**Hand-over note: glazing trolley for a plant-hire chain**

The customer hires machines to glaziers and repairs them in its own depots. It wants a hand-cranked trolley that grips a pane by vacuum, so that two fitters can take it off a rack, wheel it across a site and set it in its opening. We would build about 150 a year.

What it has to do:
- Carry panes to 200 kg and 3,660 × 1,500 mm, set lying or on end. Some go over thresholds of 100 mm, others into floor tracks right in front of the machine.
- Pick up from racks that lean 7°.
- Hold twice the pane's weight, and show the fitter when the grip weakens.
- Turn the pane on its face through a full circle.
- Move the pane 40 mm to either side at the opening without rolling the machine.
- Pass empty through doors 750 mm wide and 2,100 mm high. Carry the longest pane along a corridor 1,050 mm wide.
- Stand safely on a floor that falls 3°, with a full pane.
- Ask no hand force above 400 N.
- Weigh 68 kg complete, and go into a van in two lifts of at most 50 kg, two people to each.

Sites are wet and gritty, with nails on the floor, and many have no power. Hirers change daily and handle machines roughly. Depot fitters want to change wear parts with hand tools, from catalogue stock.

The customer will pay about €3,900, so our works cost should stay near €1,900.

We are a small steel fabrication shop with two welders. There is €6,000 for jigs and nothing for moulds, dies or casting patterns.

---

## What 200 kg in front of the wheels asks for

The pane weighs 1,962 N. The grip and its pivot need depth, so the glass stands 405 mm ahead of the axle and 315 mm ahead of the mast. That gives 1,962 × 0.315 = 618 N m on the mast's foot. The longest pane on end, over a 100 mm threshold, has its centre at 1,930 mm.

| Choice | Taken | Why the other loses |
|---|---|---|
| Balance | Front leg with two castors, drawn in at the opening | A counterweight 450 mm behind the axle needs 200 × 405 / 450 = 180 kg. Fixed legs keep the castors 215 mm ahead of the glass |
| Height | Mast that telescopes 250 mm | Carriage and head take 308 mm above the pane's centre, so a one-piece mast stands 2,238 mm high; the door is 2,100 |
| Lift | Rope winch, 38 mm a crank turn | A 4 mm screw needs 234 turns for the 935 mm of carriage travel; the winch needs 24 |
| Vacuum | Two cups, each with a hand pump | A battery pump adds battery, charger and wiring to a €1,900 machine |

## A leg that goes out and comes back

The leg is a 40 × 40 × 3 tube in a 295 mm sleeve. At the point of tipping the castors carry everything, about 278 kg or 2.73 kN, up to 446 mm ahead of the sleeve when they point forward. That is 1,218 N m on 4.66 cm³, or 261 MPa in S355.

A plunger locks it out, 260 mm in (castor beam flush with the glass) or 321 mm in, so that a pane can pass to the floor. At 290 mm in, castors that point forward would reach 406 mm, 1 mm past the glass; at 321 mm they stay 30 mm behind it.

That costs balance. With the leg right in, trailing castors touch the floor 263 mm ahead of the axle, and the empty trolley's centre lies an estimated 75 mm ahead. On a level floor 78 × 188 / 142 = 103 kg of glass tips it; at full height on a 3° floor 78 × (188 − 51) / (142 + 106) = 43 kg does. With the castor beam flush, 78 × (324 − 81 − 51) / (81 + 106) = 80 kg tips it there. Four more cups take about 14 kg off each, so the load chart stops at 60 kg flush and 25 kg right in. A castor turned outwards puts up to 1.45 kN 116 mm beyond the crossbar. The 5 mm beam alone would see over 500 MPa there; a 25 mm rib brings it to about 140.

## Narrow for doors, wide for corners

The wheels sit on 25 mm stubs that pull out 145 mm each, from 660 to 950 mm over the tyres. With all the weight on one wheel, a stub sees 2.73 kN × 190 mm = 519 N m, or 338 MPa. That leaves S355 nothing, so the stubs are 42CrMo4.

The chassis slides ±50 mm along the axle on a Tr16 × 4 screw turned by a handwheel. The post swivels 90° in a 215 mm socket to carry a pane edge first.

## Taking a pane off a leaning rack

The column tilts 8° forward about a pin 190 mm above the floor, latched at both ends. Two damped gas springs push it upright with 2 × 1,000 N × 0.12 m = 240 N m, more when tilted. With the handle extended, righting a full pane takes an estimated 335 N at the lowest carriage position.

## Mast, carriage and winch

The 47 × 47 × 3 mast slides over a 40 × 40 × 4 post and, when raised, rests on a detent pin. The post is weakest at the slot for its stop screw: 618 N m on 4.8 cm³ is 128 MPa. Tilted 8° with the pane at full height, another 273 N × 1.31 m brings it to about 200. A 250 N gas spring inside helps to raise the empty mast.

With carriage, arm and cups the rope pulls 2.2 kN. On a 27.5 mm radius, through 16:72 teeth and a 230 mm crank, that is 58 N before friction. The load brake holds when the crank is let go.

The pane hangs 390 mm ahead of the rope, so the carriage takes 765 N m. Two rollers 277 mm apart carry it, 2.8 kN each on two ball bearings.

## Holding and turning the glass

At 0.7 bar each 300 mm cup is pressed on with 70 kPa × 0.0564 m² = 3.95 kN. At an assumed friction of 0.5, the pair holds 3.95 kN, twice the pane's weight. On wet glass reckon with 0.2: the pair's 1.58 kN then drops the pane. Six cups are needed, any five of which hold 5 × 0.79 = 3.95 kN, to be tested on wet glass. Each pump has its own check valve and a red line to show lost vacuum. The arm turns on a 35 mm spindle and locks every 45°.

## Materials and processes for 150 a year

With no money for moulds or patterns, everything we make is cut, bent, turned or coiled.

| Pieces | Material | Process, and what it asks |
|---|---|---|
| Cheeks, plates, ribs, carriage sides, cup cheeks | S355 | Laser-cut, most of them welded; bearing seats reamed or bored after welding |
| Leg, sleeves, heel, column, post, mast, arm | S355 | Sawn and drilled, the post also slotted; 40 mm tube runs in 47 × 3 tube with 1 mm of play |
| Spindle, spigot, bosses | S355 | Turned, welded in |
| Axle tube, stubs, guide bar, brake rod | 42CrMo4 | Turned, not welded |
| Handwheel shaft | C45 | Turned |
| Brake housing | S235 | Laser-cut, bent |
| Brake jaw | 450 HB wear steel | Laser-cut, biting hole ground |
| Rollers; sheave and pads | Free-cutting steel; acetal | Turned |
| Brake springs | Spring steel | Coiled |

Frames are painted; the leg, the mast and the handle's sliding tube are zinc-plated.

## Bought parts and the one rope

We buy foam-filled wheels (250 kg), castors (180 kg), a 350 kg winch, 100 kg cups, pumps, gas springs, plungers, bushes and bearings. All the weight on one wheel is 278 kg, so a stronger wheel must be found. There is no wiring. One 5 mm wire rope runs from the drum over the sheave to a pin in double shear on the carriage.

## Building it and keeping it running

1. Weld and bore the frames, coat them and press in the bushes.
2. Put the gear case, chassis and right collar on the axle, then fit leg, heel and brake.
3. Pin in the column with its gas springs; fit wheels and handle.
4. Drop the post into its socket and mount the winch.
5. Slide the carriage on the mast, fit the head, lower the mast over the post and add the cups.

For the van, pull the swivel plunger and lift the post out; its stop screw comes up with it.

## Check against the brief

| Target | Verdict |
|---|---|
| 200 kg, lying or on end, 100 mm threshold | Height met: pane centre reaches 2,030 mm, 1,930 needed, but with the mast raised it picks up no lower than 1,095. Missed in part at the opening: the leg is in, and 200 kg needs a foot on the heel bar |
| Down to floor tracks | Missed in part. A 1,500 mm pane lying stops 95 mm up unless gripped 95 mm above its centre. With the leg right in, 200 kg needs a foot on the heel bar |
| Racks at 7° | Angle met for panes lying in the rack: 8°, latched only at 0 and 8°; the pull with six cups, near 400 N for a full pane, must be measured. Missed for a full pane on end: its centre is near 1,830 mm, too high to tilt safely on a 3° floor. Does the buyer rack full panes so? With the leg out, the castor beam needs 140 mm of room under the rack |
| Twice the weight | Missed on wet glass: 0.8. Dry, to be tested: 2.0 at the assumed friction, with no reserve |
| Weak grip shown | Not shown yet. By its spring, the plunger comes out only 8 mm, to its stop, as the vacuum falls from 0.7 to 0.6 bar. Seal friction may mask that; the red line's place must be set by test, and the spring changed if it sticks |
| Full circle | Missed in part. The longest pane sweeps 52 mm above the floor, so the leg must be right in, with a foot on the bar; to be tested |
| 40 mm sideways | Met: 50, brake off and castors across |
| Door 750 × 2,100 | Met on a level floor as drawn: 660 × 2,088, with only 12 mm to spare overhead and the arm's pivot at 1,500 or lower. Six cups must be arranged to pass too |
| Corridor 1,050 | Met: 950, wheels out |
| 3° floor | Tipping: met upright with the leg out: the pane alone allows 5° at full height. Missed when tilted high, when swivelled with the wheels in, and with the leg in. Rolling: open. 2.73 kN × sin 3° = 143 N asks a friction of 0.29 under a brake foot pressed with about 500 N; to be tried on wet grit, with a second brake if it slides |
| 400 N by hand | Missed: 335 N low, but about 540 N with the pane's centre at 1,620. Four more cups, 0.31 m ahead of the tilt pin, add 157 × 0.31 / 1.13 = 43 N at the extended handle, which makes about 380 N low |
| 68 kg | Missed: estimated 78 kg, before the added cups and heel weight. Will the buyer take that, in more lifts? |
| Two lifts of 50 kg | Missed: 38 and 40 kg by estimate as drawn, but four more cups at about 4 kg each bring the lift with the mast to at least 54 |
| Hand tools, catalogue parts | Met for wheels, castors, cups, pumps, winch and rope; bushes, ball bearings and gas springs need pressing out, for which depots need a draw bolt, an inside bearing puller and a drift. Missed for sheave, side pads, rollers, brake jaw and brake springs, which we make: find catalogue ones, or ask the buyer to stock ours |
| Wet, grit, nails, no power | Coatings to be tested; foam tyres and hand drive serve the rest |
| Rough handling | Not shown; needs drop and kerb tests |
| Cost | Not costed, nor are the jigs against €6,000 or the hours of two welders for 150 a year; all three must be worked out before release. Hand pumps, stock tube and no moulds serve it; four more cups with pumps, the heel weight with its prop and the interlocks add to it |

The misses with the leg in are the price of having no counterweight. A heel weight, interlocked with the leg, must replace the foot; its mass has to be worked out for a 3° floor, and a prop behind must keep the empty trolley from falling back under it. No interlock enforces the load chart: tilt only while low, swivel a pane only with the wheels out, and keep to 60 kg with the castor beam flush, or 25 kg with the leg right in, unless a foot is on the bar. Interlocks must enforce the first two, with the tilt height worked out for 400 N and a 3° floor. With the leg right in, a pane has about 9 mm left after flex past castors that point forward.

## A full pane can still slip or tip the trolley

The four added cups, the heel weight with its prop, the interlocks and the stronger wheels are not in the model that follows. They hold up its release.

design.py (build123d, millimetres) builds the pieces and their assembly, and ends with product, the parts list, where each made piece names the folder of its shop programs. Its other words: bodies: what moves as one, the first standing still; joins: how the copies of a body hold; joints: a tree, each at 0 in the pose drawn; stops: copies that meet at the end of a range; loops: pins that close a linkage; couples: gears, screws, belts and cables; rolls: how it runs on the floor; springs: their two ends; cables: drawn only; order: each copy with the way it comes from, and how far; show: about six seconds of the product at work; along: threaded on before the wire is fixed; in_place: wound, tied or threaded where it sits; carries: the load of its use; yearly: how many are made in a year; spec: the ratings, loads, sizes and flows of such a product; drives: what moves each axis; tools: tool points with their payload. Part 1 of 4:

FILE: design.py
"""Hand-cranked glazing trolley for panes to 200 kg. x runs along the axle, y forward to the glass, z up."""

import math

from build123d import *


# Stock sections: width, depth, wall
BEAM = (40, 40, 3)  # leg and cup arm
POST = (40, 40, 4)  # swivel post
SLEEVE = (47, 47, 3)  # drawn tube without an inner seam, slides over both: leg sleeve, heel, mast and cup sleeves
COLUMN = (65, 65, 2.5)
WINCH_POST = (40, 70, 2.5)
HANDLE = (40, 40, 2)
HANDLE_SLIDE = (35, 35, 2)
BEAM_HALF, SLEEVE_HALF, COLUMN_HALF = BEAM[0] / 2, SLEEVE[0] / 2, COLUMN[0] / 2
LEAD_IN = 0.5
CLEAR = {5: 5.5, 6: 6.6, 8: 9, 10: 11}  # clearance holes, ISO 273
PIN_HOLE, LOCK_HOLE = 10.3, 11  # for pins of 10: in an outer tube, and in the inner one, which has 1 of play
BOSS_D, BOSS_LONG, BOSS_SHORT, BOSS_THREAD, BOSS_CLEAR = 28, 25, 21, 16, 16.5  # welded seats for the M16x1.5 plungers
CRUSH_TUBE_D, CRUSH_TUBE_BORE = 16, 10.3  # welded through a hollow section where an M10 bolt clamps it
SPACER_D, SPACER_WALL = 10, 1.5  # over M6 bolts
BUSHES = {12: (14, 7, 20, 1), 16: (18, 17, 24, 1), 35: (39, 26, 47, 2), 40: (44, 30, 52, 2)}  # bore: H7 seat, length, flange, its thickness
GUIDE_BUSH_L = 6  # ends flush in the cheek, so that the stop lands on steel
BEARING_BORE, BEARING_D, BEARING_W, HUB_BORE, SHIM_T = 12, 28, 8, 24, 1  # 6001, in the rollers
SHEAVE_BEARING_D, SHEAVE_BEARING_W, SHEAVE_HUB_D = 32, 10, 44  # 6201

# Wheels and axle
WHEEL_D, WHEEL_W, WHEEL_X, RIM_D, WHEEL_HUB, JOURNAL_D = 330, 90, 285, 150, 75, 20
AXLE_Z = WHEEL_D / 2
AXLE_D, AXLE_WALL, AXLE_L, AXLE_PLAY = 35, 4.8, 480, 0.06  # ground under size for the bushes that slide on it
STUB_D, STUB_START, STUB_TAP, TRACK_TRAVEL = 25, 20, 24, 145
STUB_SHOULDER = WHEEL_X - WHEEL_HUB / 2 - 0.2
STUB_END = WHEEL_X + WHEEL_HUB / 2 + 0.2
KNOB_X, DIMPLE_D, DIMPLE_FLOOR = 190, 8.5, 10.5  # the knob's stud clamps the stub at the bottom of a dimple
DIMPLES = [KNOB_X - STUB_START - out for out in (0, TRACK_TRAVEL / 2, TRACK_TRAVEL)]
STUB_SLOT, STUB_SLOT_FLOOR = (TRACK_TRAVEL + 6, 7), 9  # for the stop screw that keeps the stub in
TRACK_COLLAR_T, TRACK_COLLAR_NOSE, TRACK_COLLAR_HEEL, TRACK_COLLAR_R = 15, 27.5, 25.5, 25.5  # the knob's nut; the stop screw draws it onto the axle
AXLE_SEAT = AXLE_D + 0.3  # in collars and case walls, which slip on from the axle's ends
AXLE_SEAT_OFF = (AXLE_SEAT - AXLE_D + AXLE_PLAY) / 2

# Side shift
SHIFT, SHIFT_LEAD = 50, 4  # to each side; Tr16x4
SCREW_UP, GUIDE_UP = 53, 89  # lead screw and guide bar above the axle
HANDWHEEL_D, SHAFT_D = 100, 12
MITRE_MODULE, MITRE_TEETH, MITRE_BACK, MITRE_PIN = 1.5, 24, 36, 30  # back face and cross pin from the cones' apex
CASE_T, CASE_LID_T, COVER_T = 6, 5, 2
CASE_LEFT, CASE_RIGHT = -KNOB_X - TRACK_COLLAR_T / 2 - CASE_T, -111
HANDWHEEL_X = CASE_LEFT + CASE_T + 0.5 + MITRE_BACK
CASE_BACK, CASE_FRONT, CASE_LOW, CASE_TOP, COVER_LOW = -37, 25, -26, 103, 24
CASE_BOLTS = [(-189, 82), (-129, 68)]
TONGUE = [(CASE_RIGHT, 57), (-45, 78), (-45, 120)]  # the rear cover's tongue shields the guide bar
CASE_BOSS_D, CASE_BOSS_L = 26, 22
CASE_BOSS_UP = SCREW_UP + MITRE_BACK + SHIM_T + 1.2
HANDWHEEL_UP = CASE_BOSS_UP + CASE_BOSS_L + 1.2
SHAFT_UP, SHAFT_L, HANDWHEEL_PIN = SCREW_UP + 14, 70, 8
NUT_BODY_D, NUT_FLANGE_D, NUT_FLANGE_T, NUT_L, NUT_SCREW_Y = 24, 46, 8, 38, 17
SCREW_END_X = 45

# Chassis
CHEEK_IN, CHEEK_T = COLUMN_HALF + 1, 5
CHEEK_OUT = CHEEK_IN + CHEEK_T
CHEEK_BACK, CHEEK_FRONT, CHEEK_LOW, CHEEK_TOP, BACK_TOP = -30, 185, -40, 182, 135  # heights from the axle
AXLE_BOSS_D, AXLE_BOSS_L = 48, 90
MAST_Y = 90
TILT_Y, TILT_Z, TILT, TILT_PIN_D = 160, 190, 8, 16  # the pivot lies low, far from handle and latch
TILT_STOP, TILT_STOP_D, TILT_STOP_L, TILT_STOP_HOLE, TILT_SLOT_W = (98, 280), 12, 80, 12.2, 12.6
DAMPER_TOP, DAMPER_FOOT, DAMPER_X = (30, 322), (44, 130), 14.5  # two damped gas springs behind the column push it upright
DAMPER_D, DAMPER_ROD_D, DAMPER_BODY, DAMPER_EYE = 28, 10, 117, (22, 14, 18)  # eye: outside, width, and reach to its shoulder
DAMPER_L, DAMPER_STROKE, DAMPER_FITTED = 195, 25, math.dist(DAMPER_TOP, DAMPER_FOOT)
DAMPER_LUG_X, DAMPER_LUG_T, DAMPER_DOWEL_L = DAMPER_X + DAMPER_EYE[1] / 2 + 0.5, 5, 60
DAMPER_SPACER_D, DAMPER_SPACER_WALL, DAMPER_SPACER_L = 16, 1.8, 2 * DAMPER_X - DAMPER_EYE[1] - 1
LATCH_AT, LATCH_TILTS = (88, 326), (0, TILT)  # the latch finds a hole in the column at both angles
LATCH_D, LATCH_TRAVEL, LATCH_THREAD_L, LATCH_BODY_L, LATCH_LEVER_L, LATCH_LEVER_T = 12, 12, 26, 24, 50, 8
GUIDE_D, GUIDE_TAIL, GUIDE_TAP = 16, CASE_T + 13, 18
GUIDE_SHOULDER_X = -CHEEK_OUT - 1 - SHIFT
GUIDE_END_X = -CHEEK_IN + SHIFT

# Front leg and castors
CASTOR_D, CASTOR_H, CASTOR_TRAIL, CASTOR_X, CASTOR_Y, CASTOR_HOLES = 80, 108, 36, 150, 620, (80, 60)
LEG_Z, LEG_BACK = CASTOR_H - BEAM_HALF, -135
LEG_SLEEVE_BACK, LEG_SLEEVE_FRONT, LEG_LOCK_Y, GLASS_Y = -85, 210, -62, 405
CASTOR_BEAM, CASTOR_PLATE_T = (400, 90, 5), 4
CASTOR_RIB = (380, 25, 8)  # length, height in the middle and at the ends
CROSSBAR_L = 140
LEG_FLUSH, PANE_ROOM = CASTOR_Y + CASTOR_BEAM[1] / 2 - GLASS_Y, 30
LEG_TRAVEL = CASTOR_Y + CASTOR_TRAIL + CASTOR_D / 2 - GLASS_Y + PANE_ROOM  # a block stops the leg where a pane passes the castors on its way to the floor, even when they point forward
LEG_LOCKS = (0, LEG_FLUSH, LEG_TRAVEL)  # out, with the castor beam flush with the glass, and right in
HEEL_L, HEEL_BOLT, FOOT_BAR_AT, FOOT_BAR_D, FOOT_BAR_X = 120, 25, 92, 18, (-200, 29)
HEEL_SHOE, HEEL_SHOE_Z = (58, 75, 5), 45  # its lower edge lands at 13 degrees of lean

# Foot brake
BRAKE_X, BRAKE_Y, BRAKE_DROP = 92, -60, 40
BRAKE_SPARE = 20  # travel past a level floor, for hollows, wear and the foot's squeeze
HOUSING_W, HOUSING_H, HOUSING_REACH, HOUSING_T, HOUSING_R, HOUSING_Z = 40, 143, 45, 3, 3, 80
HOUSING_SCREWS = (97, 200)  # each close to a flange that guides the rod
ROD_D, ROD_TIP_D, ROD_TOP, ROD_CLIP_Z, ROD_THREAD_L = 16, 12, 328, 205, 14
CLIP_GROOVE = (12, 1.35)  # diameter and width for DIN 6799 12
JAW_T, JAW_W, JAW_ARM, JAW_L, JAW_HOLE, JAW_COCK, JAW_Z = 5, 32, 42, 92, 16.6, 5.8, 240  # the jaw cocks on the rod
JAW_X = BRAKE_X - JAW_ARM * math.cos(math.radians(JAW_COCK))
KNUCKLE_D, KNUCKLE_L, KNUCKLE_BORE = 20, 39.4, 12.2
BRAKE_SPRING = (1.8, 22, ROD_CLIP_Z - HOUSING_Z - HOUSING_T)
JAW_SPRING = (1.3, 20, 17.6)

# Column and handle
COLUMN_Z, COLUMN_TOP, COLUMN_PLATE_T = 116, 622, 8  # its foot clears the leg's sleeve when it is leant back to pin the gas springs
SOCKET_D, SOCKET_WALL, SOCKET_L, SOCKET_FOOT_T, SOCKET_FOOT_UP = 52, 5, 215, 4, 8
SOCKET_TOP = COLUMN_TOP + COLUMN_PLATE_T
SWIVEL, SWIVEL_LOCK_Z, SWIVEL_STOP_R, SWIVEL_STOP_ANGLE = 90, 485, 52, 225
SWIVEL_BOSS_D, SWIVEL_BOSS_L, SWIVEL_CLEAR, SWIVEL_HOLE = 32, 22, 21, 13  # for the M20x1.5 plungers of swivel and tilt, whose pins have 1 of play
TILT_BOSS_D, TILT_BOSS_L, TILT_LUG_T, TILT_LUG_X, TILT_LUG_H = 30, 64.2, 6, 20, 100
KNEE_Y, KNEE_Z, HANDLE_LEAN, HANDLE_FOOT_Z, HANDLE_BOLTS = -85, 548, 39, 462, (480, 526)
HANDLE_LUG_X, HANDLE_LUG_T, HANDLE_LUG_LOW, HANDLE_LUG_HIGH = 20.5, 4, (430, 458), (515, 544)  # welded on a gauge 0.3 wider, drawn as clamped
HANDLE_ARM_L, HANDLE_LOCK, HANDLE_STOP, HANDLE_TRAVEL, HANDLE_STEP = 356, 225, 332, 120, 40
HANDLE_SLIDE_FROM, HANDLE_SLIDE_TO, HANDLEBAR_AT = 80, 615, 580
HANDLE_SLOT, HANDLE_SLOT_AT = (HANDLE_TRAVEL + 6, 7), HANDLE_STOP - HANDLE_TRAVEL / 2 - HANDLE_SLIDE_FROM  # for the stop screw
HANDLEBAR_D, HANDLEBAR_WALL, HANDLEBAR_L, GRIP_L = 25, 2, 410, 145

# Swivel post, winch and mast
SPIGOT_D, SPIGOT_WALL, SPIGOT_L, FLANGE_T = 40, 8, 237, 10
SPIGOT_GROOVE = (6, 7)  # width and depth of the bevel for its weld to the flange
FLANGE_Z = SOCKET_TOP + BUSHES[40][3]
POST_Z, POST_TOP, MAST_Z, MAST_TOP = FLANGE_Z + FLANGE_T, 1200, 700, 2080
RISE, RISE_STEP, RISE_PIN_Z, RISE_STOP_Z = 250, 50, 720, 720  # the mast telescopes on the post
POST_SLOT, POST_SLOT_AT = (RISE + 8, 7), RISE_STOP_Z + RISE / 2 - POST_Z - 1  # for the stop screw
STRUT_LOW, STRUT_HIGH, STRUT_PIN_D, STRUT_PIN_L, STRUT_DOWEL_HOLE = 1020, 1440, 8, SLEEVE[1] - 0.5, 8.3  # the eyes of a gas spring inside post and mast
STRUT_D, STRUT_ROD_D, STRUT_BODY, STRUT_EYE, STRUT_L, STRUT_STROKE, STRUT_SPACER_L = 18, 8, 342, (16, 10, 20), 685, 300, 15
MAST_CAP = (44, 3)
WINCH_POST_Y, SEAT_Z, SEAT_T, TIE_PLATE_T, GUSSET_T, GUSSET_SIZE = -85, 900, 5, 5, 4, 105
DRUM_Y, DRUM_Z, DRUM_CORE, DRUM_FLANGE, ROPE_D, ROPE_TURNS = -185, 1003, 50, 150, 5, 9
WINCH_LEFT, WINCH_RIGHT, WINCH_BASE, WINCH_BOLTS = -44, 25, (-50, 130), [(-28, -32), (14, -32), (-31, 100)]
WINCH_MODULE, GEAR_TEETH, PINION_TEETH, PINION_ANGLE = 2, 72, 16, -20
PINION_REACH = WINCH_MODULE * (GEAR_TEETH + PINION_TEETH) / 2
PINION_AT = (PINION_REACH * math.cos(math.radians(PINION_ANGLE)), PINION_REACH * math.sin(math.radians(PINION_ANGLE)))
CRANK_R, CRANK_ANGLE = 230, 246
PAWL_DOWN, PAWL_OUT, PAWL_T, PAWL_BORE, PAWL_STUD_D, PAWL_HEAD = 31, 16, 4, 6, 12, (10, 1.8)  # on a shouldered stud under the ratchet wheel
PAWL_ANGLE, PAWL_SEAT_AT, PAWL_PIP, PAWL_TAB = 135, (9, 3.5), (2.4, 1.5), (6, 3)  # its spring sits on a pip at each end
PAWL_SPRING = (0.4, 3.5, 8)  # 10 active coils, 10.7 long when free: it presses the pawl in with 2 N
ROPE_Y, ROPE_EYE_T, SHEAVE_PITCH, SHEAVE_D, SHEAVE_W, SHEAVE_Z = 15, 9.5, 70, 78, 16, 2030
SHEAVE_Y = ROPE_Y - SHEAVE_PITCH / 2
HEAD_T, HEAD_LOW, HEAD_BOLTS, KEEPER_AT = 6, 2005, (2022, 2058), (0, 46)

# Carriage, from the mast's axis and the hub's height
HUB_Z = 1620
SIDE_IN, SIDE_T, WEB_T = 26, 4, 5
SIDE_OUT = SIDE_IN + SIDE_T
CARRIAGE_TOP, CARRIAGE_LOW, WEB_LOW, CARRIAGE_FRONT = 225, -98, -75, 100
ROLLER_D, ROLLER_L = 36, 2 * (SIDE_IN - SHIM_T)
ROLLER_Y = SLEEVE_HALF + ROLLER_D / 2 + 0.1
ROLLER_PLAY = 0.6  # at the two rollers that the load lifts off
ROLLERS = [(-ROLLER_Y, 202), (-ROLLER_Y - ROLLER_PLAY, -55), (ROLLER_Y + ROLLER_PLAY, 135), (ROLLER_Y, -75)]
PADS, PAD_D, PAD_T, PAD_STEM = (180, -60), 26, 2.1, 10
ANCHOR_UP, HEAD_KNOB_UP, HEAD_LOCK_UP, HEAD_LOCK_STEP = 120, 40, 85, 150
CLEVIS, CLEVIS_L, ANCHOR_HOLE = (40, 20, 5), 40, 12.2  # a channel over the rope's eye puts its pin in double shear
WEB_Y = ROPE_Y - MAST_Y + (CLEVIS[1] - CLEVIS[2]) / 2
HEAD_LOCKS = [HUB_Z + HEAD_LOCK_UP + step * HEAD_LOCK_STEP for step in range(-3, 2)]  # holes in the mast
LIFT_DOWN, LIFT_UP = 775, HEAD_LOW - HUB_Z - CARRIAGE_TOP
KEY_HOLE, KEY_HOLE_Z = 9, HUB_Z + LIFT_UP  # a hexagon key reaches the spindle's screw through the mast
STOP_BLOCK = (20, 12, 8)
HUB_FROM, HUB_L, SPINDLE_D, COLLAR_D, COLLAR_L, SPINDLE_NOSE_D, SPINDLE_TAP = 45, 85, 35, 48, 16, 30, 26
SPINDLE_L = HUB_L + 2 * BUSHES[35][3] + 0.3
DISC_Y = MAST_Y + HUB_FROM + HUB_L + BUSHES[35][3] + COLLAR_L
DISC_D, DISC_T, NOTCHES, NOTCH_W, NOTCH_DEEP = 170, 8, 8, 12.5, 13
INDEX_ARM_T, INDEX_ARM_H, INDEX_LUG_T, INDEX_SEAT_X = 12, 40, 20, DISC_D / 2 + 1 + 33
INDEX_SLANT, INDEX_LUG_BACK = 35, 34  # the arm slants forward, away from the hand on the crank
INDEX_FOOT, INDEX_FOOT_Y, INDEX_BOLT_UP = (28, 104, 6), 86, 38
INDEX_ARM_L = (INDEX_SEAT_X - INDEX_LUG_T - SIDE_OUT - INDEX_FOOT[2]) / math.cos(math.radians(INDEX_SLANT))
SPINDLE_WASHER, SPINDLE_PIN_R = (46, 4), 12  # a spring pin keeps the washer from undoing its screw

# Arm and cups
ARM_Y, ARM_HALF, RIB_T, RIB_HALF, ARM_PLUG_T, ARM_CAP_T = 290, 390, 6, 76, 15, 3
CUP_D, CUP_OUT, CUP_STEP, CUP_STEPS = 300, 420, 50, 6
CUP_SLEEVE_L, CUP_CHEEK_T, FLEX, TOE = 64, 6, 4, 22
CUP_PIN_GRIP, CUP_PIN_OUT = 65, 75
CUP_TRAVEL = ARM_HALF - CUP_SLEEVE_L - RIB_HALF
PAD_BACK, CRADLE_T, CRADLE_H, PIVOT_UP, EAR_T = 20, 3, 128, 14, 4  # the pad's back from the glass, the pivot from the cradle's back
CRADLE_BACK = PAD_BACK + CRADLE_T
WAVE_H, CUP_BOSS_D, FLEX_HOLE = 1.5, 18, 10.2  # a DIN 137 B washer is 1 thick, and 2.1 or more high when free
EAR_X = SLEEVE_HALF + CUP_CHEEK_T + WAVE_H
PIVOT_Y = GLASS_Y - CRADLE_BACK - PIVOT_UP
PUMP_X, PUMP_UP, PUMP_FOOT_T, PUMP_STROKE = 58, 70, 8, 35
PUMP_END, PUMP_MOUTH, PUMP_BORE, PLUNGER_POCKET = PUMP_X - 12, PUMP_X + 10, 24, 55  # sweeps 16 cm3 over a dead room of 3.5
PLUNGER_L, PLUNGER_NECK_D, PLUNGER_PLAY, PUMP_COLLAR_L = 119, 21.7, 0.3, 3  # a collar in the barrel's mouth ends the stroke
VALVE_UP, VALVE_SEAT, VALVE_BALL = PUMP_UP - 8.5, PUMP_X - 3, PUMP_X - 5.2
RELEASE_X, RELEASE_UP, RELEASE_SPRING_UP = PUMP_X + 14, PUMP_UP + 12, PUMP_UP + 27
PUMP_SCREWS = [(x, y) for x in (-PUMP_X, PUMP_X) for y in (-44, 44)]
CRADLE_SCREWS = [(-105, 0), (105, 0)]

X, Y, Z = Vector(1, 0, 0), Vector(0, 1, 0), Vector(0, 0, 1)
UP = (Align.CENTER, Align.CENTER, Align.MIN)
DOWN = (Align.CENTER, Align.CENTER, Align.MAX)


def at(x, y, z, up=Z, across=None):
    """A place whose z axis points along up and whose x axis along across."""
    return Plane((x, y, z), across or (Y if abs(up.X) > 0.9 else X), up).location


def polar(radius, angle):
    return radius * math.cos(math.radians(angle)), radius * math.sin(math.radians(angle))


def outline(*corners, r=0):
    """A polygon in the open sketch. A corner is (x, y), rounded by r, or (x, y, its own radius)."""
    points = [corner[:2] for corner in corners]
    turning = sum(a[0] * b[1] - b[0] * a[1] for a, b in zip(points, points[1:] + points[:1]))
    face = Face(Wire.make_polygon(points if turning > 0 else points[::-1]))
    for corner in corners:
        if radius := corner[2] if len(corner) > 2 else r:
            face = face.fillet_2d(radius, [face.vertices().sort_by_distance((*corner[:2], 0))[0]])
    add(face)


def holes(d, *centres):
    with Locations(*centres):
        Circle(d / 2, mode=Mode.SUBTRACT)


def bore(start, way, d, depth):
    """A round hole in the open part, from start along way."""
    with Locations(at(*start, way)):
        Cylinder(d / 2, depth, align=UP, mode=Mode.SUBTRACT)


def hollow_section(width, depth, wall):
    with BuildSketch(mode=Mode.PRIVATE) as section:
        RectangleRounded(width, depth, 2 * wall)
        RectangleRounded(width - 2 * wall, depth - 2 * wall, wall, mode=Mode.SUBTRACT)
    return section.sketch


def ring_section(outside, inside):
    with BuildSketch(mode=Mode.PRIVATE) as section:
        Circle(outside / 2)
        Circle(inside / 2, mode=Mode.SUBTRACT)
    return section.sketch


def half_section(*corners):
    """The half section (radius, z) of a round piece."""
    with BuildSketch(Plane.XZ, mode=Mode.PRIVATE) as section:
        outline(*corners)
    return section.sketch


def stepped(outside, inside=(), start=0, lead=LEAD_IN):
    """The half section of a turned piece from its steps (diameter, length), outside and in the bore, with lead-ins at both ends."""

    def flank(steps, inward):
        points, z = [], start
        for d, length in steps:
            points += [(d / 2, z), (d / 2, z + length)]
            z += length
        first, last = points[0][0], points[-1][0]
        head = [(first + inward * lead, start), (first, start + lead)] if first else points[:1]
        tail = [(last, z - lead), (last + inward * lead, z)] if last else points[-1:]
        return head + points[1:-1] + tail

    return half_section(*flank(outside, -1), *flank(inside or [(0, sum(length for _, length in outside))], 1)[::-1])


# Axle and side shift


def make_axle_tube(d=AXLE_D - AXLE_PLAY):
    with BuildPart() as tube:
        revolve(stepped([(d, AXLE_L)], [(AXLE_D - 2 * AXLE_WALL, AXLE_L)], start=-AXLE_L / 2), Axis.Z)
        for z in (-KNOB_X, KNOB_X):
            bore((0, 0, z), X, CLEAR[8], AXLE_D)
            bore((0, 0, z), -X, 6, AXLE_D)  # M6
    return tube.part


def make_track_collar():
    nose, heel, side = TRACK_COLLAR_NOSE, -TRACK_COLLAR_HEEL, TRACK_COLLAR_R
    with BuildPart() as collar:
        with BuildSketch():
            outline((nose, -12), (nose, 12), (12, side), (-12, side), (heel, 12), (heel, -12), (-12, -side), (12, -side), r=6)
            holes(AXLE_SEAT, (AXLE_SEAT_OFF, 0))
        extrude(amount=TRACK_COLLAR_T)
        bore((0, 0, TRACK_COLLAR_T / 2), X, 8, AXLE_D)  # M8
        bore((0, 0, TRACK_COLLAR_T / 2), -X, CLEAR[6], AXLE_D)
    return collar.part


def make_case_collar():
    """The left collar is part of the gear case, and fixes it on the axle."""
    return make_track_collar()


def make_stub():
    with BuildPart() as stub:
        revolve(stepped([(STUB_D, STUB_SHOULDER - STUB_START), (JOURNAL_D - 0.04, STUB_END - STUB_SHOULDER)], lead=1), Axis.Z)  # journal for 6204 bearings
        bore((0, 0, STUB_END - STUB_START), -Z, 8, STUB_TAP)  # M8
        with BuildSketch(Plane.ZY.offset(STUB_SLOT_FLOOR)):
            with Locations((DIMPLES[1], 0)):
                SlotOverall(*STUB_SLOT)
        extrude(amount=STUB_D, mode=Mode.SUBTRACT)
        for z in DIMPLES:
            bore((DIMPLE_FLOOR, 0, z), X, DIMPLE_D, STUB_D)
    return stub.part


def case_wall_sketch():
    with BuildSketch(mode=Mode.PRIVATE) as wall:
        outline((CASE_BACK, CASE_LOW, 24), (CASE_FRONT, CASE_LOW, 24), (CASE_FRONT, CASE_TOP), (CASE_BACK, CASE_TOP))
        holes(AXLE_SEAT, (-AXLE_SEAT_OFF, 0))
        holes(BUSHES[12][0], (0, SCREW_UP))
    return wall.sketch


def make_outer_case_wall():
    with BuildPart() as wall:
        extrude(case_wall_sketch(), CASE_T)
    return wall.part


def make_inner_case_wall():
    with BuildPart() as wall:
        extrude(case_wall_sketch(), CASE_T)
        bore((0, GUIDE_UP, 0), Z, CLEAR[10], CASE_T)
    return wall.part


def make_case_lid():
    left, right = CASE_LEFT - HANDWHEEL_X, CASE_RIGHT - HANDWHEEL_X
    with BuildPart() as lid:
        with BuildSketch():
            outline((left, CASE_BACK), (right, CASE_BACK), (right, CASE_FRONT), (left, CASE_FRONT), r=2)
            holes(CASE_BOSS_D + 0.3, (0, 0))
        extrude(amount=CASE_LID_T)
    return lid.part


def make_case_boss():
    with BuildPart() as boss:
        revolve(stepped([(CASE_BOSS_D, CASE_BOSS_L)], [(BUSHES[12][0], CASE_BOSS_L)]), Axis.Z)
    return boss.part


def case_cover_sketch(tongue):
    top = CASE_TOP + CASE_LID_T
    right = [(CASE_RIGHT, COVER_LOW), *tongue, (CASE_RIGHT, top)]
    with BuildSketch(mode=Mode.PRIVATE) as cover:
        outline(*[(x - HANDWHEEL_X, z) for x, z in [(CASE_LEFT, COVER_LOW), *right, (CASE_LEFT, top)]], r=4)
        holes(CLEAR[6], *[(x - HANDWHEEL_X, z) for x, z in CASE_BOLTS])
    return cover.sketch


def make_rear_case_cover():
    with BuildPart() as cover:
        extrude(case_cover_sketch(TONGUE), COVER_T)
    return cover.part


def make_front_case_cover():
    with BuildPart() as cover:
        extrude(case_cover_sketch([]), COVER_T)
    return cover.part


def make_case_spacer(length=CASE_FRONT - CASE_BACK):
    with BuildPart() as spacer:
        extrude(ring_section(SPACER_D, SPACER_D - 2 * SPACER_WALL), length)
    return spacer.part


def make_handwheel_shaft():
    with BuildPart() as shaft:
        revolve(stepped([(SHAFT_D - 0.02, SHAFT_L)]), Axis.Z)
        for up in (SCREW_UP + MITRE_PIN, HANDWHEEL_UP + HANDWHEEL_PIN):
            bore((0, -SHAFT_D, up - SHAFT_UP), Y, 3, 2 * SHAFT_D)  # spring pins
    return shaft.part


def make_guide_bar():
    with BuildPart() as bar:
        revolve(stepped([(10, GUIDE_TAIL), (GUIDE_D, GUIDE_SHOULDER_X - CASE_RIGHT), (SHAFT_D - 0.02, GUIDE_END_X - GUIDE_SHOULDER_X)], start=-GUIDE_TAIL), Axis.Z)  # M10
        bore((0, 0, GUIDE_END_X - CASE_RIGHT), -Z, 6, GUIDE_TAP)  # M6
    return bar.part


# Chassis


def cheek_sketch():
    stop = Vector(TILT_STOP[0] - TILT_Y, TILT_STOP[1] - TILT_Z)
    play = math.degrees((TILT_SLOT_W - TILT_STOP_D) / 2 / stop.length)
    with BuildSketch(mode=Mode.PRIVATE) as cheek:
        outline((CHEEK_BACK, CHEEK_LOW), (CHEEK_FRONT, CHEEK_LOW), (CHEEK_FRONT, 125, 50), (125, CHEEK_TOP, 30), (25, CHEEK_TOP, 20), (CHEEK_BACK, BACK_TOP))
        holes(AXLE_BOSS_D + 0.3, (0, 0))
        holes(TILT_PIN_D + 0.2, (TILT_Y, TILT_Z - AXLE_Z))
        holes(TILT_STOP_HOLE, (DAMPER_TOP[0], DAMPER_TOP[1] - AXLE_Z))
        holes(50, (90, 5))  # lightening hole
        with BuildLine(mode=Mode.PRIVATE) as swing:
            CenterArc((TILT_Y, TILT_Z - AXLE_Z), stop.length, math.degrees(math.atan2(stop.Y, stop.X)) - TILT + play, TILT - 2 * play)
        SlotArc(swing.line.edge(), TILT_SLOT_W, mode=Mode.SUBTRACT)  # its ends stop the tilt
    return cheek.sketch


def make_left_cheek():
    with BuildPart() as cheek:
        with BuildSketch():
            add(cheek_sketch())
            holes(NUT_BODY_D + 0.3, (0, SCREW_UP))
            holes(CLEAR[5], (-NUT_SCREW_Y, SCREW_UP), (NUT_SCREW_Y, SCREW_UP))
            holes(BUSHES[12][0], (0, GUIDE_UP))
            holes(SWIVEL_CLEAR, (LATCH_AT[0], LATCH_AT[1] - AXLE_Z))
        extrude(amount=CHEEK_T)
    return cheek.part


def make_right_cheek():
    with BuildPart() as cheek:
        with BuildSketch():
            add(cheek_sketch())
            with Locations((0, SCREW_UP)):
                SlotCenterToCenter(2 * NUT_SCREW_Y - 6, 20, mode=Mode.SUBTRACT)  # way for the lead screw and to its nut's screws
            holes(22, (0, GUIDE_UP))
        extrude(amount=CHEEK_T)
    return cheek.part


def sleeve_hole():
    with Locations((0, LEG_Z - AXLE_Z)):
        RectangleRounded(SLEEVE[0] + 0.4, SLEEVE[1] + 0.4, 2 * SLEEVE[2], mode=Mode.SUBTRACT)


def make_back_plate():
    low, wing = LEG_Z - AXLE_Z - 35, BRAKE_X + HOUSING_W / 2
    wing_low, wing_top = HOUSING_SCREWS[0] - AXLE_Z - 14, HOUSING_SCREWS[1] - AXLE_Z + 14
    with BuildPart() as plate:
        with BuildSketch():
            outline((-CHEEK_OUT, low, 10), (CHEEK_OUT, low, 10), (CHEEK_OUT, wing_low), (wing, wing_low), (wing, wing_top), (JAW_X + 14, wing_top),
                    (JAW_X + 14, JAW_Z - AXLE_Z + 14), (CHEEK_OUT, JAW_Z - AXLE_Z + 22), (CHEEK_OUT, BACK_TOP), (-CHEEK_OUT, BACK_TOP), r=4)
            sleeve_hole()
            holes(CLEAR[6], *[(BRAKE_X, z - AXLE_Z) for z in HOUSING_SCREWS])
            holes(10.2, (JAW_X, JAW_Z - AXLE_Z))
        extrude(amount=CHEEK_T)
    return plate.part


def make_front_plate():
    low = LEG_Z - AXLE_Z - 35
    with BuildPart() as plate:
        with BuildSketch():
            outline((-CHEEK_OUT, low, 10), (CHEEK_OUT, low, 10), (CHEEK_OUT, 30), (-CHEEK_OUT, 30), r=4)
            sleeve_hole()
        extrude(amount=CHEEK_T)
    return plate.part


def make_axle_boss():
    with BuildPart() as boss:
        revolve(stepped([(AXLE_BOSS_D, AXLE_BOSS_L)], [(BUSHES[35][0], AXLE_BOSS_L)]), Axis.Z)
    return boss.part


def make_leg_sleeve():
    with BuildPart() as sleeve:
        extrude(hollow_section(*SLEEVE), LEG_SLEEVE_FRONT - LEG_SLEEVE_BACK)
        bore((0, 0, LEG_LOCK_Y - LEG_SLEEVE_BACK), -X, BOSS_CLEAR, SLEEVE[0])
    return sleeve.part


def make_plunger_boss(length=BOSS_LONG):
    with BuildPart() as boss:
        revolve(stepped([(BOSS_D, length)], [(BOSS_THREAD, length)]), Axis.Z)  # M16x1.5
    return boss.part


def make_short_plunger_boss():
    return make_plunger_boss(BOSS_SHORT)


def make_swivel_boss():
    with BuildPart() as boss:
        revolve(stepped([(SWIVEL_BOSS_D, SWIVEL_BOSS_L)], [(20, SWIVEL_BOSS_L)]), Axis.Z)  # M20x1.5
    return boss.part


def coil(wire, outside, length):
    """A compression spring as fitted."""
    with BuildPart() as spring:
        extrude(ring_section(outside, outside - 2 * wire), length)
    return spring.part


# Front leg


def make_leg():
    with BuildPart() as leg:
        extrude(hollow_section(*BEAM), CASTOR_Y - BEAM_HALF - LEG_BACK)
        for drawn_in in LEG_LOCKS:
            bore((0, 0, LEG_LOCK_Y + drawn_in - LEG_BACK), -X, LOCK_HOLE, BEAM[0])
        bore((-BEAM[0], 0, LEG_SLEEVE_BACK - HEEL_BOLT - LEG_BACK), X, 10.2, 2 * BEAM[0])
    return leg.part


def make_crossbar():
    with BuildPart() as bar:
        extrude(hollow_section(*BEAM), CROSSBAR_L / 2, both=True)
    return bar.part


def make_castor_beam():
    x, y, waist = CASTOR_BEAM[0] / 2 + 2, CASTOR_BEAM[1] / 2, BEAM_HALF + 8
    with BuildPart() as beam:
        with BuildSketch():
            outline((-x, -y), (x, -y), (x, y), (CASTOR_X - 55, y), (CROSSBAR_L / 2 - 10, waist), (10 - CROSSBAR_L / 2, waist), (55 - CASTOR_X, y), (-x, y), r=8)
            with Locations((-CASTOR_X, 0), (CASTOR_X, 0)), GridLocations(*CASTOR_HOLES, 2, 2):
                Circle(CLEAR[8] / 2, mode=Mode.SUBTRACT)  # castor plate 100 x 85
        extrude(amount=CASTOR_BEAM[2])
    return beam.part


def make_castor_rib():
    half, high, low = CASTOR_RIB[0] / 2, *CASTOR_RIB[1:]
    with BuildPart() as rib:
        with BuildSketch():
            outline((-half, 0), (half, 0), (half, low, 5), (CROSSBAR_L / 2, high, 60), (-CROSSBAR_L / 2, high, 60), (-half, low, 5))
        extrude(amount=CASTOR_BEAM[2])
    return rib.part


def make_heel():
    with BuildPart() as heel:
        extrude(hollow_section(*SLEEVE), HEEL_L)
        bore((-SLEEVE[0], 0, HEEL_BOLT), X, 10.2, 2 * SLEEVE[0])
        bore((-SLEEVE[0], 0, FOOT_BAR_AT), X, FOOT_BAR_D + 0.2, 2 * SLEEVE[0])
    return heel.part


def make_heel_shoe():
    with BuildPart() as shoe:
        with BuildSketch():
            RectangleRounded(*HEEL_SHOE[:2], 6, align=(Align.CENTER, Align.MIN))
        extrude(amount=HEEL_SHOE[2])
    return shoe.part


def make_foot_bar():
    with BuildPart() as bar:
        revolve(stepped([(FOOT_BAR_D, FOOT_BAR_X[1] - FOOT_BAR_X[0])], lead=1), Axis.Z)
    return bar.part


# Foot brake


def make_brake_housing():
    reach = CHEEK_BACK - CHEEK_T - BRAKE_Y
    with BuildPart() as housing:
        with BuildSketch(Plane.XZ):
            for inset, mode in ((0, Mode.ADD), (HOUSING_T, Mode.SUBTRACT)):
                with Locations((0, HOUSING_REACH)):
                    RectangleRounded(HOUSING_H - 2 * inset, 2 * (HOUSING_REACH - inset), HOUSING_R + HOUSING_T - inset, mode=mode)
            split(bisect_by=Plane.XZ.offset(-HOUSING_REACH), keep=Keep.TOP)
        extrude(amount=HOUSING_W / 2, both=True)
        bore((0, 0, reach), X, ROD_D + 0.5, HOUSING_H)
        bore((0, 0, reach), -X, ROD_TIP_D + 0.5, HOUSING_H)
        for z in HOUSING_SCREWS:
            bore((z - HOUSING_Z - HOUSING_H / 2, 0, 0), Z, CLEAR[6], HOUSING_T)
    return housing.part


def make_brake_rod():
    shoulder = HOUSING_T + BRAKE_DROP + BRAKE_SPARE
    steps = [(8, ROD_THREAD_L), (ROD_TIP_D, shoulder), (ROD_D, ROD_CLIP_Z - HOUSING_Z - shoulder), CLIP_GROOVE, (ROD_D, ROD_TOP - ROD_CLIP_Z - CLIP_GROOVE[1])]  # M8
    with BuildPart() as rod:
        revolve(stepped(steps, start=-ROD_THREAD_L, lead=1), Axis.Z)
    return rod.part


def make_brake_jaw():
    with BuildPart() as jaw:
        with BuildSketch():
            outline((KNUCKLE_D / 2, -JAW_W / 2), (JAW_L, -JAW_W / 2, 10), (JAW_L, JAW_W / 2, 10), (KNUCKLE_D / 2, JAW_W / 2))
            holes(JAW_HOLE, (JAW_ARM, 0))
        extrude(amount=JAW_T)
    return jaw.part


def make_jaw_knuckle():
    with BuildPart() as knuckle:
        revolve(stepped([(KNUCKLE_D, KNUCKLE_L)], [(KNUCKLE_BORE, KNUCKLE_L)]), Axis.Z)
    return knuckle.part


def make_brake_spring():
    return coil(*BRAKE_SPRING)


def make_jaw_spring():
    return coil(*JAW_SPRING)


# Column and handle


def latch_holes():
    """Where the latch meets the column at each of its angles, from the column's axis and foot."""
    latch = Vector(LATCH_AT[0] - TILT_Y, LATCH_AT[1] - TILT_Z)
    return [(0, TILT_Y + hole.X - MAST_Y, TILT_Z + hole.Y - COLUMN_Z) for hole in (latch.rotate(Axis.Z, tilt) for tilt in LATCH_TILTS)]


def make_column():
    with BuildPart() as column:
        extrude(hollow_section(*COLUMN), COLUMN_TOP - COLUMN_Z)
        bore((-COLUMN[0], TILT_STOP[0] - MAST_Y, TILT_STOP[1] - COLUMN_Z), X, TILT_STOP_HOLE, 2 * COLUMN[0])
        for hole in latch_holes():
            bore(hole, -X, SWIVEL_HOLE, COLUMN[0])
        bore((0, 0, SWIVEL_LOCK_Z - COLUMN_Z), X, SWIVEL_CLEAR, COLUMN[0])
    return column.part


def make_column_plate():
    side, rim = COLUMN_HALF + 6, SWIVEL_STOP_R + 14
    with BuildPart() as plate:
        with BuildSketch():
            outline((side, side), (-side, side), (-side, -15), (-53, -30), (-53, -48), (-22, -rim, 40), (22, -rim, 40), (53, -48), (53, -30), (side, -15), r=8)
            holes(SOCKET_D + 0.3, (0, 0))
            with BuildLine(mode=Mode.PRIVATE) as swing:
                CenterArc((0, 0), SWIVEL_STOP_R, SWIVEL_STOP_ANGLE + 0.5, SWIVEL - 1)
            SlotArc(swing.line.edge(), CLEAR[10], mode=Mode.SUBTRACT)  # its ends stop the swivel
        extrude(amount=COLUMN_PLATE_T)
    return plate.part


def make_socket():
    seat, length = BUSHES[40][:2]
    with BuildPart() as socket:
        revolve(stepped([(SOCKET_D, SOCKET_L)], [(seat, length), (SOCKET_D - 2 * SOCKET_WALL, SOCKET_L - 2 * length), (seat, length)]), Axis.Z)
        bore((0, 0, SWIVEL_LOCK_Z - SOCKET_TOP + SOCKET_L), X, SWIVEL_CLEAR, SOCKET_D)
    return socket.part


def make_socket_foot():
    size = COLUMN[0] - 2 * COLUMN[2] - 0.6
    with BuildPart() as foot:
        with BuildSketch():
            RectangleRounded(size, size, 5)
            holes(SOCKET_D + 0.3, (0, 0))
        extrude(amount=SOCKET_FOOT_T)  # steadies the socket inside the column
    return foot.part


def make_tilt_lug():
    root = MAST_Y + COLUMN_HALF - TILT_Y
    with BuildPart() as lug:
        with BuildSketch():
            outline((root, -TILT_LUG_H / 2), (22, -18, 18), (22, 18, 18), (root, TILT_LUG_H / 2))
            holes(TILT_BOSS_D + 0.3, (0, 0))
        extrude(amount=TILT_LUG_T)
    return lug.part


def make_tilt_boss():
    with BuildPart() as boss:
        revolve(stepped([(TILT_BOSS_D, TILT_BOSS_L)], [(BUSHES[16][0], TILT_BOSS_L)]), Axis.Z)
    return boss.part


def make_damper_lug():
    root, low = MAST_Y - COLUMN_HALF - DAMPER_FOOT[0], -14
    with BuildPart() as lug:
        with BuildSketch():
            outline((root, low), (root, 42), (low, 8, 14), (low, low, 12))
            holes(TILT_STOP_D, (0, 0))  # H7, for the m6 dowel
        extrude(amount=DAMPER_LUG_T)
    return lug.part


def make_damper_spacer():
    with BuildPart() as spacer:
        extrude(ring_section(DAMPER_SPACER_D, DAMPER_SPACER_D - 2 * DAMPER_SPACER_WALL), DAMPER_SPACER_L)
    return spacer.part


def make_handle_lug():
    root, low, high = MAST_Y - COLUMN_HALF - KNEE_Y, [z - KNEE_Z for z in HANDLE_LUG_LOW], [z - KNEE_Z for z in HANDLE_LUG_HIGH]
    with BuildPart() as lug:
        with BuildSketch():
            outline((root, low[0]), (root, high[0]), (55, high[0], 20), (20, high[1], 12), (-22, high[1], 12), (-22, low[1]))
            holes(10.3, *[(0, z - KNEE_Z) for z in HANDLE_BOLTS])
        extrude(amount=HANDLE_LUG_T)
    return lug.part


def make_handle_web():
    with BuildPart() as web:
        with BuildSketch():
            with Locations((0, 84)):
                RectangleRounded(2 * (HANDLE_LUG_X + HANDLE_LUG_T) + 8, 156, 3)
        extrude(amount=HANDLE_LUG_T)
    return web.part


def make_handle_foot():
    with BuildPart() as foot:
        extrude(hollow_section(*HANDLE), KNEE_Z - HANDLE_FOOT_Z + HANDLE[1])
        split(bisect_by=Plane((0, 0, KNEE_Z - HANDLE_FOOT_Z), z_dir=(0, -math.tan(math.radians(HANDLE_LEAN / 2)), 1)), keep=Keep.BOTTOM)
        for z in HANDLE_BOLTS:
            bore((-HANDLE[0], 0, z - HANDLE_FOOT_Z), X, CRUSH_TUBE_D + 0.2, 2 * HANDLE[0])
    return foot.part


def make_handle_crush_tube(length=2 * HANDLE_LUG_X):
    with BuildPart() as tube:
        extrude(ring_section(CRUSH_TUBE_D, CRUSH_TUBE_BORE), length)
    return tube.part


def make_handle_arm():
    with BuildPart() as arm:
        extrude(hollow_section(*HANDLE), HANDLE_ARM_L, both=True)
        split(bisect_by=Plane((0, 0, 0), z_dir=(0, math.tan(math.radians(HANDLE_LEAN / 2)), 1)), keep=Keep.TOP)
        bore((0, 0, HANDLE_LOCK), -Y, BOSS_CLEAR, HANDLE[1])
        bore((0, 0, HANDLE_STOP), X, CLEAR[6], HANDLE[0])  # under a weld nut
    return arm.part


def make_handle_slide():
    with BuildPart() as slide:
        extrude(hollow_section(*HANDLE_SLIDE), HANDLE_SLIDE_TO - HANDLE_SLIDE_FROM)
        for out in range(0, HANDLE_TRAVEL + 1, HANDLE_STEP):
            bore((0, 0, HANDLE_LOCK - out - HANDLE_SLIDE_FROM), -Y, LOCK_HOLE, HANDLE_SLIDE[1])
        bore((-HANDLE_SLIDE[0], 0, HANDLEBAR_AT - HANDLE_SLIDE_FROM), X, HANDLEBAR_D, 2 * HANDLE_SLIDE[0])
        with BuildSketch(Plane.ZY):
            with Locations((HANDLE_SLOT_AT, 0)):
                SlotOverall(*HANDLE_SLOT)
        extrude(amount=-HANDLE_SLIDE[0], mode=Mode.SUBTRACT)
    return slide.part


def make_handlebar():
    with BuildPart() as bar:
        extrude(ring_section(HANDLEBAR_D, HANDLEBAR_D - 2 * HANDLEBAR_WALL), HANDLEBAR_L / 2, both=True)
    return bar.part


# Swivel post and mast


def make_spigot():
    with BuildPart() as spigot:
        revolve(stepped([(SPIGOT_D - 0.04, SPIGOT_L)], [(SPIGOT_D - 2 * SPIGOT_WALL, SPIGOT_L)]), Axis.Z)
        r, (wide, deep) = SPIGOT_D / 2, SPIGOT_GROOVE
        revolve(half_section((r - wide, SPIGOT_L), (r, SPIGOT_L - deep), (r, SPIGOT_L)), Axis.Z, mode=Mode.SUBTRACT)  # filled with weld and ground flush before the post goes on
        for way in (X, -Y):  # locked ahead and sideways
            bore((0, 0, SWIVEL_LOCK_Z - POST_Z + SPIGOT_L), way, SWIVEL_HOLE, SPIGOT_D)
    return spigot.part


def make_swivel_flange():
    with BuildPart() as flange:
        with BuildSketch():
            outline((34, 34), (-34, 34), (-34, 0), (-50, -30), (-50, -50), (34, -50), r=10)
            holes(SPIGOT_D + 0.2, (0, 0))
            holes(10, polar(SWIVEL_STOP_R, SWIVEL_STOP_ANGLE))  # M10
        extrude(amount=FLANGE_T)
    return flange.part


def make_swivel_post():
    with BuildPart() as post:
        extrude(hollow_section(*POST), POST_TOP - POST_Z)
        for raised in range(0, RISE + 1, RISE_STEP):
            bore((-POST[0], 0, RISE_PIN_Z + raised - POST_Z), X, LOCK_HOLE, 2 * POST[0])
        bore((0, -POST[1], STRUT_LOW - POST_Z), Y, STRUT_DOWEL_HOLE, 2 * POST[1])
        with BuildSketch(Plane.ZX):
            with Locations((POST_SLOT_AT, 0)):
                SlotOverall(*POST_SLOT)
        extrude(amount=POST[1], mode=Mode.SUBTRACT)
    return post.part


def make_tie_plate():
    back, high = WINCH_POST_Y - WINCH_POST[1] / 2 - MAST_Y + 10, MAST_Z - POST_Z
    with BuildPart() as plate:
        with BuildSketch():
            outline((back, 0), (10, 0), (10, high), (back, high), r=3)
        extrude(amount=TIE_PLATE_T)
    return plate.part


def make_winch_post():
    with BuildPart() as post:
        extrude(hollow_section(*WINCH_POST), SEAT_Z - POST_Z)
    return post.part


def make_winch_seat():
    with BuildPart() as seat:
        with BuildSketch():
            outline((WINCH_LEFT, WINCH_BASE[0]), (WINCH_RIGHT + 3, WINCH_BASE[0]), (WINCH_RIGHT + 3, WINCH_BASE[1] + 11), (WINCH_LEFT, WINCH_BASE[1] + 11), r=6)
            holes(CLEAR[8], *WINCH_BOLTS)
        extrude(amount=SEAT_T)
    return seat.part


def make_seat_gusset():
    with BuildPart() as gusset:
        with BuildSketch():
            outline((0, 0), (-GUSSET_SIZE, 0), (-GUSSET_SIZE, -8), (-8, -GUSSET_SIZE), (0, -GUSSET_SIZE))
        extrude(amount=GUSSET_T)
    return gusset.part


def make_mast():
    with BuildPart() as mast:
        extrude(hollow_section(*SLEEVE), MAST_TOP - MAST_Z)
        bore((-SLEEVE[0], 0, RISE_PIN_Z - MAST_Z), X, PIN_HOLE, 2 * SLEEVE[0])
        bore((0, 0, RISE_STOP_Z - MAST_Z), Y, CLEAR[6], SLEEVE[1])
        bore((0, -SLEEVE[1], KEY_HOLE_Z - MAST_Z), Y, KEY_HOLE, 2 * SLEEVE[1])
        bore((0, -SLEEVE[1], STRUT_HIGH - MAST_Z), Y, STRUT_PIN_D, 2 * SLEEVE[1])
        for z in HEAD_BOLTS:
            bore((-SLEEVE[0], 0, z - MAST_Z), X, CRUSH_TUBE_D + 0.2, 2 * SLEEVE[0])
        for z in HEAD_LOCKS:
            bore((0, 0, z - MAST_Z), -X, LOCK_HOLE, SLEEVE[0])
    return mast.part


def make_strut_pin():
    """Pressed in just under the mast's faces, for the rollers pass over its ends."""
    with BuildPart() as pin:
        revolve(stepped([(STRUT_PIN_D + 0.04, STRUT_PIN_L)], start=-STRUT_PIN_L / 2), Axis.Z)
    return pin.part


def make_mast_crush_tube():
    return make_handle_crush_tube(SLEEVE[0])


def make_mast_cap():
    with BuildPart() as cap:
        with BuildSketch():
            RectangleRounded(MAST_CAP[0], MAST_CAP[0], 4.5)
        extrude(amount=MAST_CAP[1])
    return cap.part


def make_rope_keeper():
    return make_case_spacer(SLEEVE[0])


def make_stop_block():
    with BuildPart() as block:
        with BuildSketch():
            RectangleRounded(*STOP_BLOCK[:2], 2)
        extrude(amount=STOP_BLOCK[2])
    return block.part


def make_head_plate():
    front, low, top = MAST_Y + SLEEVE_HALF - SHEAVE_Y, HEAD_LOW - SHEAVE_Z, MAST_TOP - SHEAVE_Z
    with BuildPart() as plate:
        with BuildSketch():
            outline((front, low, 5), (front, top - 4, 5), (60, top - 4, 15), (40, 30, 15), (14, 58, 10), (-13, 58, 10), (-24, low, 20))
            holes(BEARING_BORE + 0.1, (0, 0))
            holes(10.3, *[(MAST_Y - SHEAVE_Y, z - SHEAVE_Z) for z in HEAD_BOLTS])
            holes(CLEAR[6], KEEPER_AT)
        extrude(amount=HEAD_T)
    return plate.part


def bearing_seats(length, tight, d=BEARING_D, width=BEARING_W):
    """The bore of a hub with a ball bearing pressed flush into each end."""
    return [(d - tight, width), (HUB_BORE, length - 2 * width), (d - tight, width)]


def make_sheave():
    hub = SLEEVE[0] - 2 * SHIM_T
    boss = (SHEAVE_HUB_D, (hub - SHEAVE_W) / 2)
    with BuildPart() as sheave:
        revolve(stepped([boss, (SHEAVE_D, SHEAVE_W), boss], bearing_seats(hub, 0.08, SHEAVE_BEARING_D, SHEAVE_BEARING_W), start=-hub / 2), Axis.Z)
        with BuildSketch(Plane.XZ):
            with Locations((SHEAVE_PITCH / 2 + 0.5 + 10, 0)):
                SlotCenterToCenter(20, ROPE_D + 1)  # rope groove
        revolve(axis=Axis.Z, mode=Mode.SUBTRACT)
    return sheave.part


# Carriage


def carriage_side_sketch():
    back = WEB_Y + WEB_T
    with BuildSketch(mode=Mode.PRIVATE) as side:
        outline((back, WEB_LOW), (-28, WEB_LOW, 6), (-14, CARRIAGE_LOW, 6), (CARRIAGE_FRONT, CARRIAGE_LOW, 25), (CARRIAGE_FRONT, 105, 30), (22, CARRIAGE_TOP, 12), (back, CARRIAGE_TOP))
        holes(BEARING_BORE + 0.1, *ROLLERS)
        holes(PAD_STEM + 0.2, *[(0, up) for up in PADS])
        with Locations((HUB_FROM + 13, 0)):
            SlotOverall(40, 16, rotation=90, mode=Mode.SUBTRACT)  # slot weld to the hub
    return side.sketch


def make_carriage_side():
    with BuildPart() as side:
        extrude(carriage_side_sketch(), SIDE_T)
        for up in (-INDEX_BOLT_UP, INDEX_BOLT_UP):
            bore((INDEX_FOOT_Y, up, 0), Z, CLEAR[8], SIDE_T)
    return side.part

def make_carriage_lock_side():
    with BuildPart() as side:
        extrude(carriage_side_sketch(), SIDE_T)
        bore((0, HEAD_LOCK_UP, 0), Z, BOSS_CLEAR, SIDE_T)
    return side.part


def make_carriage_web():
    with BuildPart() as web:
        with BuildSketch():
            outline((-SIDE_OUT, WEB_LOW), (SIDE_OUT, WEB_LOW), (SIDE_OUT, CARRIAGE_TOP), (13, CARRIAGE_TOP), (11, CARRIAGE_TOP - 55, 10), (-11, CARRIAGE_TOP - 55, 10), (-13, CARRIAGE_TOP), (-SIDE_OUT, CARRIAGE_TOP), r=2)
            holes(ANCHOR_HOLE, (0, ANCHOR_UP))
            holes(CLEAR[8], (0, HEAD_KNOB_UP))
            holes(20, (0, 0))  # way to the spindle's screw
        extrude(amount=WEB_T)
    return web.part


def make_rope_clevis():
    width, high, wall = CLEVIS
    with BuildPart() as clevis:
        with BuildSketch():
            Rectangle(width, high, align=(Align.CENTER, Align.MIN))
            with Locations((0, wall)):
                Rectangle(width - 2 * wall, high, align=(Align.CENTER, Align.MIN), mode=Mode.SUBTRACT)
        extrude(amount=CLEVIS_L / 2, both=True)
        bore((0, 0, 0), Y, ANCHOR_HOLE, wall)
    return clevis.part


def make_hub():
    with BuildPart() as hub:
        Box(2 * SIDE_IN, 2 * SIDE_IN, HUB_L, align=UP)
        Hole(BUSHES[35][0] / 2)
        chamfer(hub.edges().filter_by(GeomType.CIRCLE), LEAD_IN)
    return hub.part


def make_index_foot():
    with BuildPart() as foot:
        with BuildSketch():
            RectangleRounded(*INDEX_FOOT[:2], 8)
            holes(CLEAR[8], (0, -INDEX_BOLT_UP), (0, INDEX_BOLT_UP))
        extrude(amount=INDEX_FOOT[2])
    return foot.part


def make_index_arm():
    side, mitre = INDEX_ARM_T / 2, INDEX_ARM_T / 2 * math.tan(math.radians(INDEX_SLANT))
    with BuildPart() as arm:
        with BuildSketch(Plane.XZ):
            outline((-side, -mitre), (side, mitre), (side, INDEX_ARM_L + mitre), (-side, INDEX_ARM_L - mitre))
        extrude(amount=INDEX_ARM_H / 2, both=True)
    return arm.part


def make_index_lug():
    with BuildPart() as lug:
        with BuildSketch():
            outline((-INDEX_LUG_BACK, -20, 4), (20, -20, 18), (20, 20, 18), (-INDEX_LUG_BACK, 20, 4))
            holes(20, (0, 0))  # M20x1.5
        extrude(amount=INDEX_LUG_T)
    return lug.part


def make_roller():
    with BuildPart() as roller:
        revolve(stepped([(ROLLER_D, ROLLER_L)], bearing_seats(ROLLER_L, 0.02), start=-ROLLER_L / 2), Axis.Z)
    return roller.part


def make_side_pad():
    with BuildPart() as pad:
        revolve(stepped([(PAD_D, PAD_T), (PAD_STEM, SIDE_T)], start=-PAD_T), Axis.Z)
    return pad.part


# Arm and cup mounts


def make_spindle():
    with BuildPart() as spindle:
        revolve(stepped([(SPINDLE_D - 0.04, SPINDLE_L), (COLLAR_D, COLLAR_L), (SPINDLE_NOSE_D, DISC_T + 5)], start=-SPINDLE_L - COLLAR_L, lead=1), Axis.Z)
        bore((0, 0, -SPINDLE_L - COLLAR_L), Z, 10, SPINDLE_TAP)  # M10
        bore((SPINDLE_PIN_R, 0, -SPINDLE_L - COLLAR_L), Z, 3, 22)
    return spindle.part


def make_spindle_washer():
    with BuildPart() as washer:
        extrude(ring_section(SPINDLE_WASHER[0], 10.5), SPINDLE_WASHER[1])
        bore((SPINDLE_PIN_R, 0, 0), Z, 3, SPINDLE_WASHER[1])
    return washer.part


def make_index_disc():
    with BuildPart() as disc:
        with BuildSketch():
            Circle(DISC_D / 2)
            with PolarLocations(DISC_D / 2, NOTCHES):
                RectangleRounded(2 * NOTCH_DEEP, NOTCH_W, 1, mode=Mode.SUBTRACT)
            with GridLocations(102, 42, 2, 2):
                Circle(14, mode=Mode.SUBTRACT)
            holes(SPINDLE_NOSE_D + 0.3, (0, 0))
        extrude(amount=DISC_T)
    return disc.part


def make_arm_rib():
    root = DISC_Y + DISC_T - ARM_Y
    with BuildPart() as rib:
        with BuildSketch():
            outline((root, 24 - RIB_HALF), (-17, -RIB_HALF), (8, -RIB_HALF, 4), (8, RIB_HALF, 4), (-17, RIB_HALF), (root, RIB_HALF - 24))
        extrude(amount=RIB_T)
    return rib.part


def make_cup_arm():
    with BuildPart() as arm:
        extrude(hollow_section(*BEAM), ARM_HALF, both=True)
        for end in (-1, 1):
            for step in range(CUP_STEPS):
                bore((-BEAM[0], 0, end * (ARM_HALF - CUP_SLEEVE_L / 2 - step * CUP_STEP)), X, LOCK_HOLE, 2 * BEAM[0])
    return arm.part


def make_arm_plug():
    size = BEAM[0] - 2 * BEAM[2] - 0.2  # dressed to its tube before welding
    with BuildPart() as plug:
        with BuildSketch():
            RectangleRounded(size, size, 4)
            holes(12, (0, 0))  # M12
        extrude(amount=ARM_PLUG_T)
    return plug.part


def make_arm_cap():
    with BuildPart() as cap:
        with BuildSketch():
            RectangleRounded(SLEEVE[0] - 1, SLEEVE[1] - 1, 6)
            holes(12.5, (0, 0))
        extrude(amount=ARM_CAP_T)
    return cap.part


def make_cup_sleeve():
    with BuildPart() as sleeve:
        extrude(hollow_section(*SLEEVE), CUP_SLEEVE_L / 2, both=True)
        bore((-SLEEVE[0], 0, 0), X, PIN_HOLE, 2 * SLEEVE[0])
    return sleeve.part


def make_cup_cheek():
    arm, outer = ARM_Y - PIVOT_Y, ARM_HALF - CUP_OUT
    inner = outer - CUP_SLEEVE_L
    toe = (PIVOT_UP - TOE * math.sin(math.radians(FLEX))) / math.cos(math.radians(FLEX))  # the toes end the cup's flex
    with BuildPart() as cheek:
        with BuildSketch():
            outline((arm - 14, inner + 4, 4), (arm + 40, inner + 4, 20), (toe - 6, -TOE - 20, 10), (toe, -TOE), (toe, TOE), (-12, 14, 6), (-12, -13, 5), (arm + 44, outer - 4, 8), (arm - 14, outer - 4, 4))
            holes(FLEX_HOLE, (0, 0))
            holes(PIN_HOLE + 0.2, (arm, outer - CUP_SLEEVE_L / 2))
        extrude(amount=CUP_CHEEK_T)
    return cheek.part


def make_cup_boss():
    """Ties the two cheeks together, for the load comes on them from the side when the arm lies level."""
    with BuildPart() as boss:
        extrude(ring_section(CUP_BOSS_D, FLEX_HOLE), SLEEVE[0])
    return boss.part


def make_cradle():
    with BuildPart() as cradle:
        with BuildSketch():
            Circle(CUP_D / 2 + 2)
            Rectangle(2 * CUP_D, CRADLE_H, mode=Mode.INTERSECT)
            fillet(vertices(), 10)
            with GridLocations(210, 58, 2, 2):
                RectangleRounded(54, 44, 6, mode=Mode.SUBTRACT)
            with GridLocations(0, CRADLE_H, 1, 2):
                RectangleRounded(42, 76, 8, mode=Mode.SUBTRACT)
            holes(CLEAR[6], *PUMP_SCREWS, *CRADLE_SCREWS)
            holes(12, (PUMP_X, 0))  # for the pump's nipple
        extrude(amount=CRADLE_T)
    return cradle.part


def make_cradle_ear():
    with BuildPart() as ear:
        with BuildSketch():
            outline((-28, 0), (28, 0), (8, PIVOT_UP + 12, 10), (-8, PIVOT_UP + 12, 10))
            holes(FLEX_HOLE, (0, PIVOT_UP))
        extrude(amount=EAR_T)
    return ear.part


# Standard parts

PITCH = {5: 0.8, 6: 1, 8: 1.25, 10: 1.5, 12: 1.75}
FLATS = {6: 10, 8: 13, 10: 16, 12: 18}
NUTS = {6: (5.2, 7), 8: (6.8, 9.2), 10: (8.4, 11.4), 12: (10.8, 14.4)}  # height of the hexagon, and in all
THIN_NUTS = {10: (6.5, 10)}
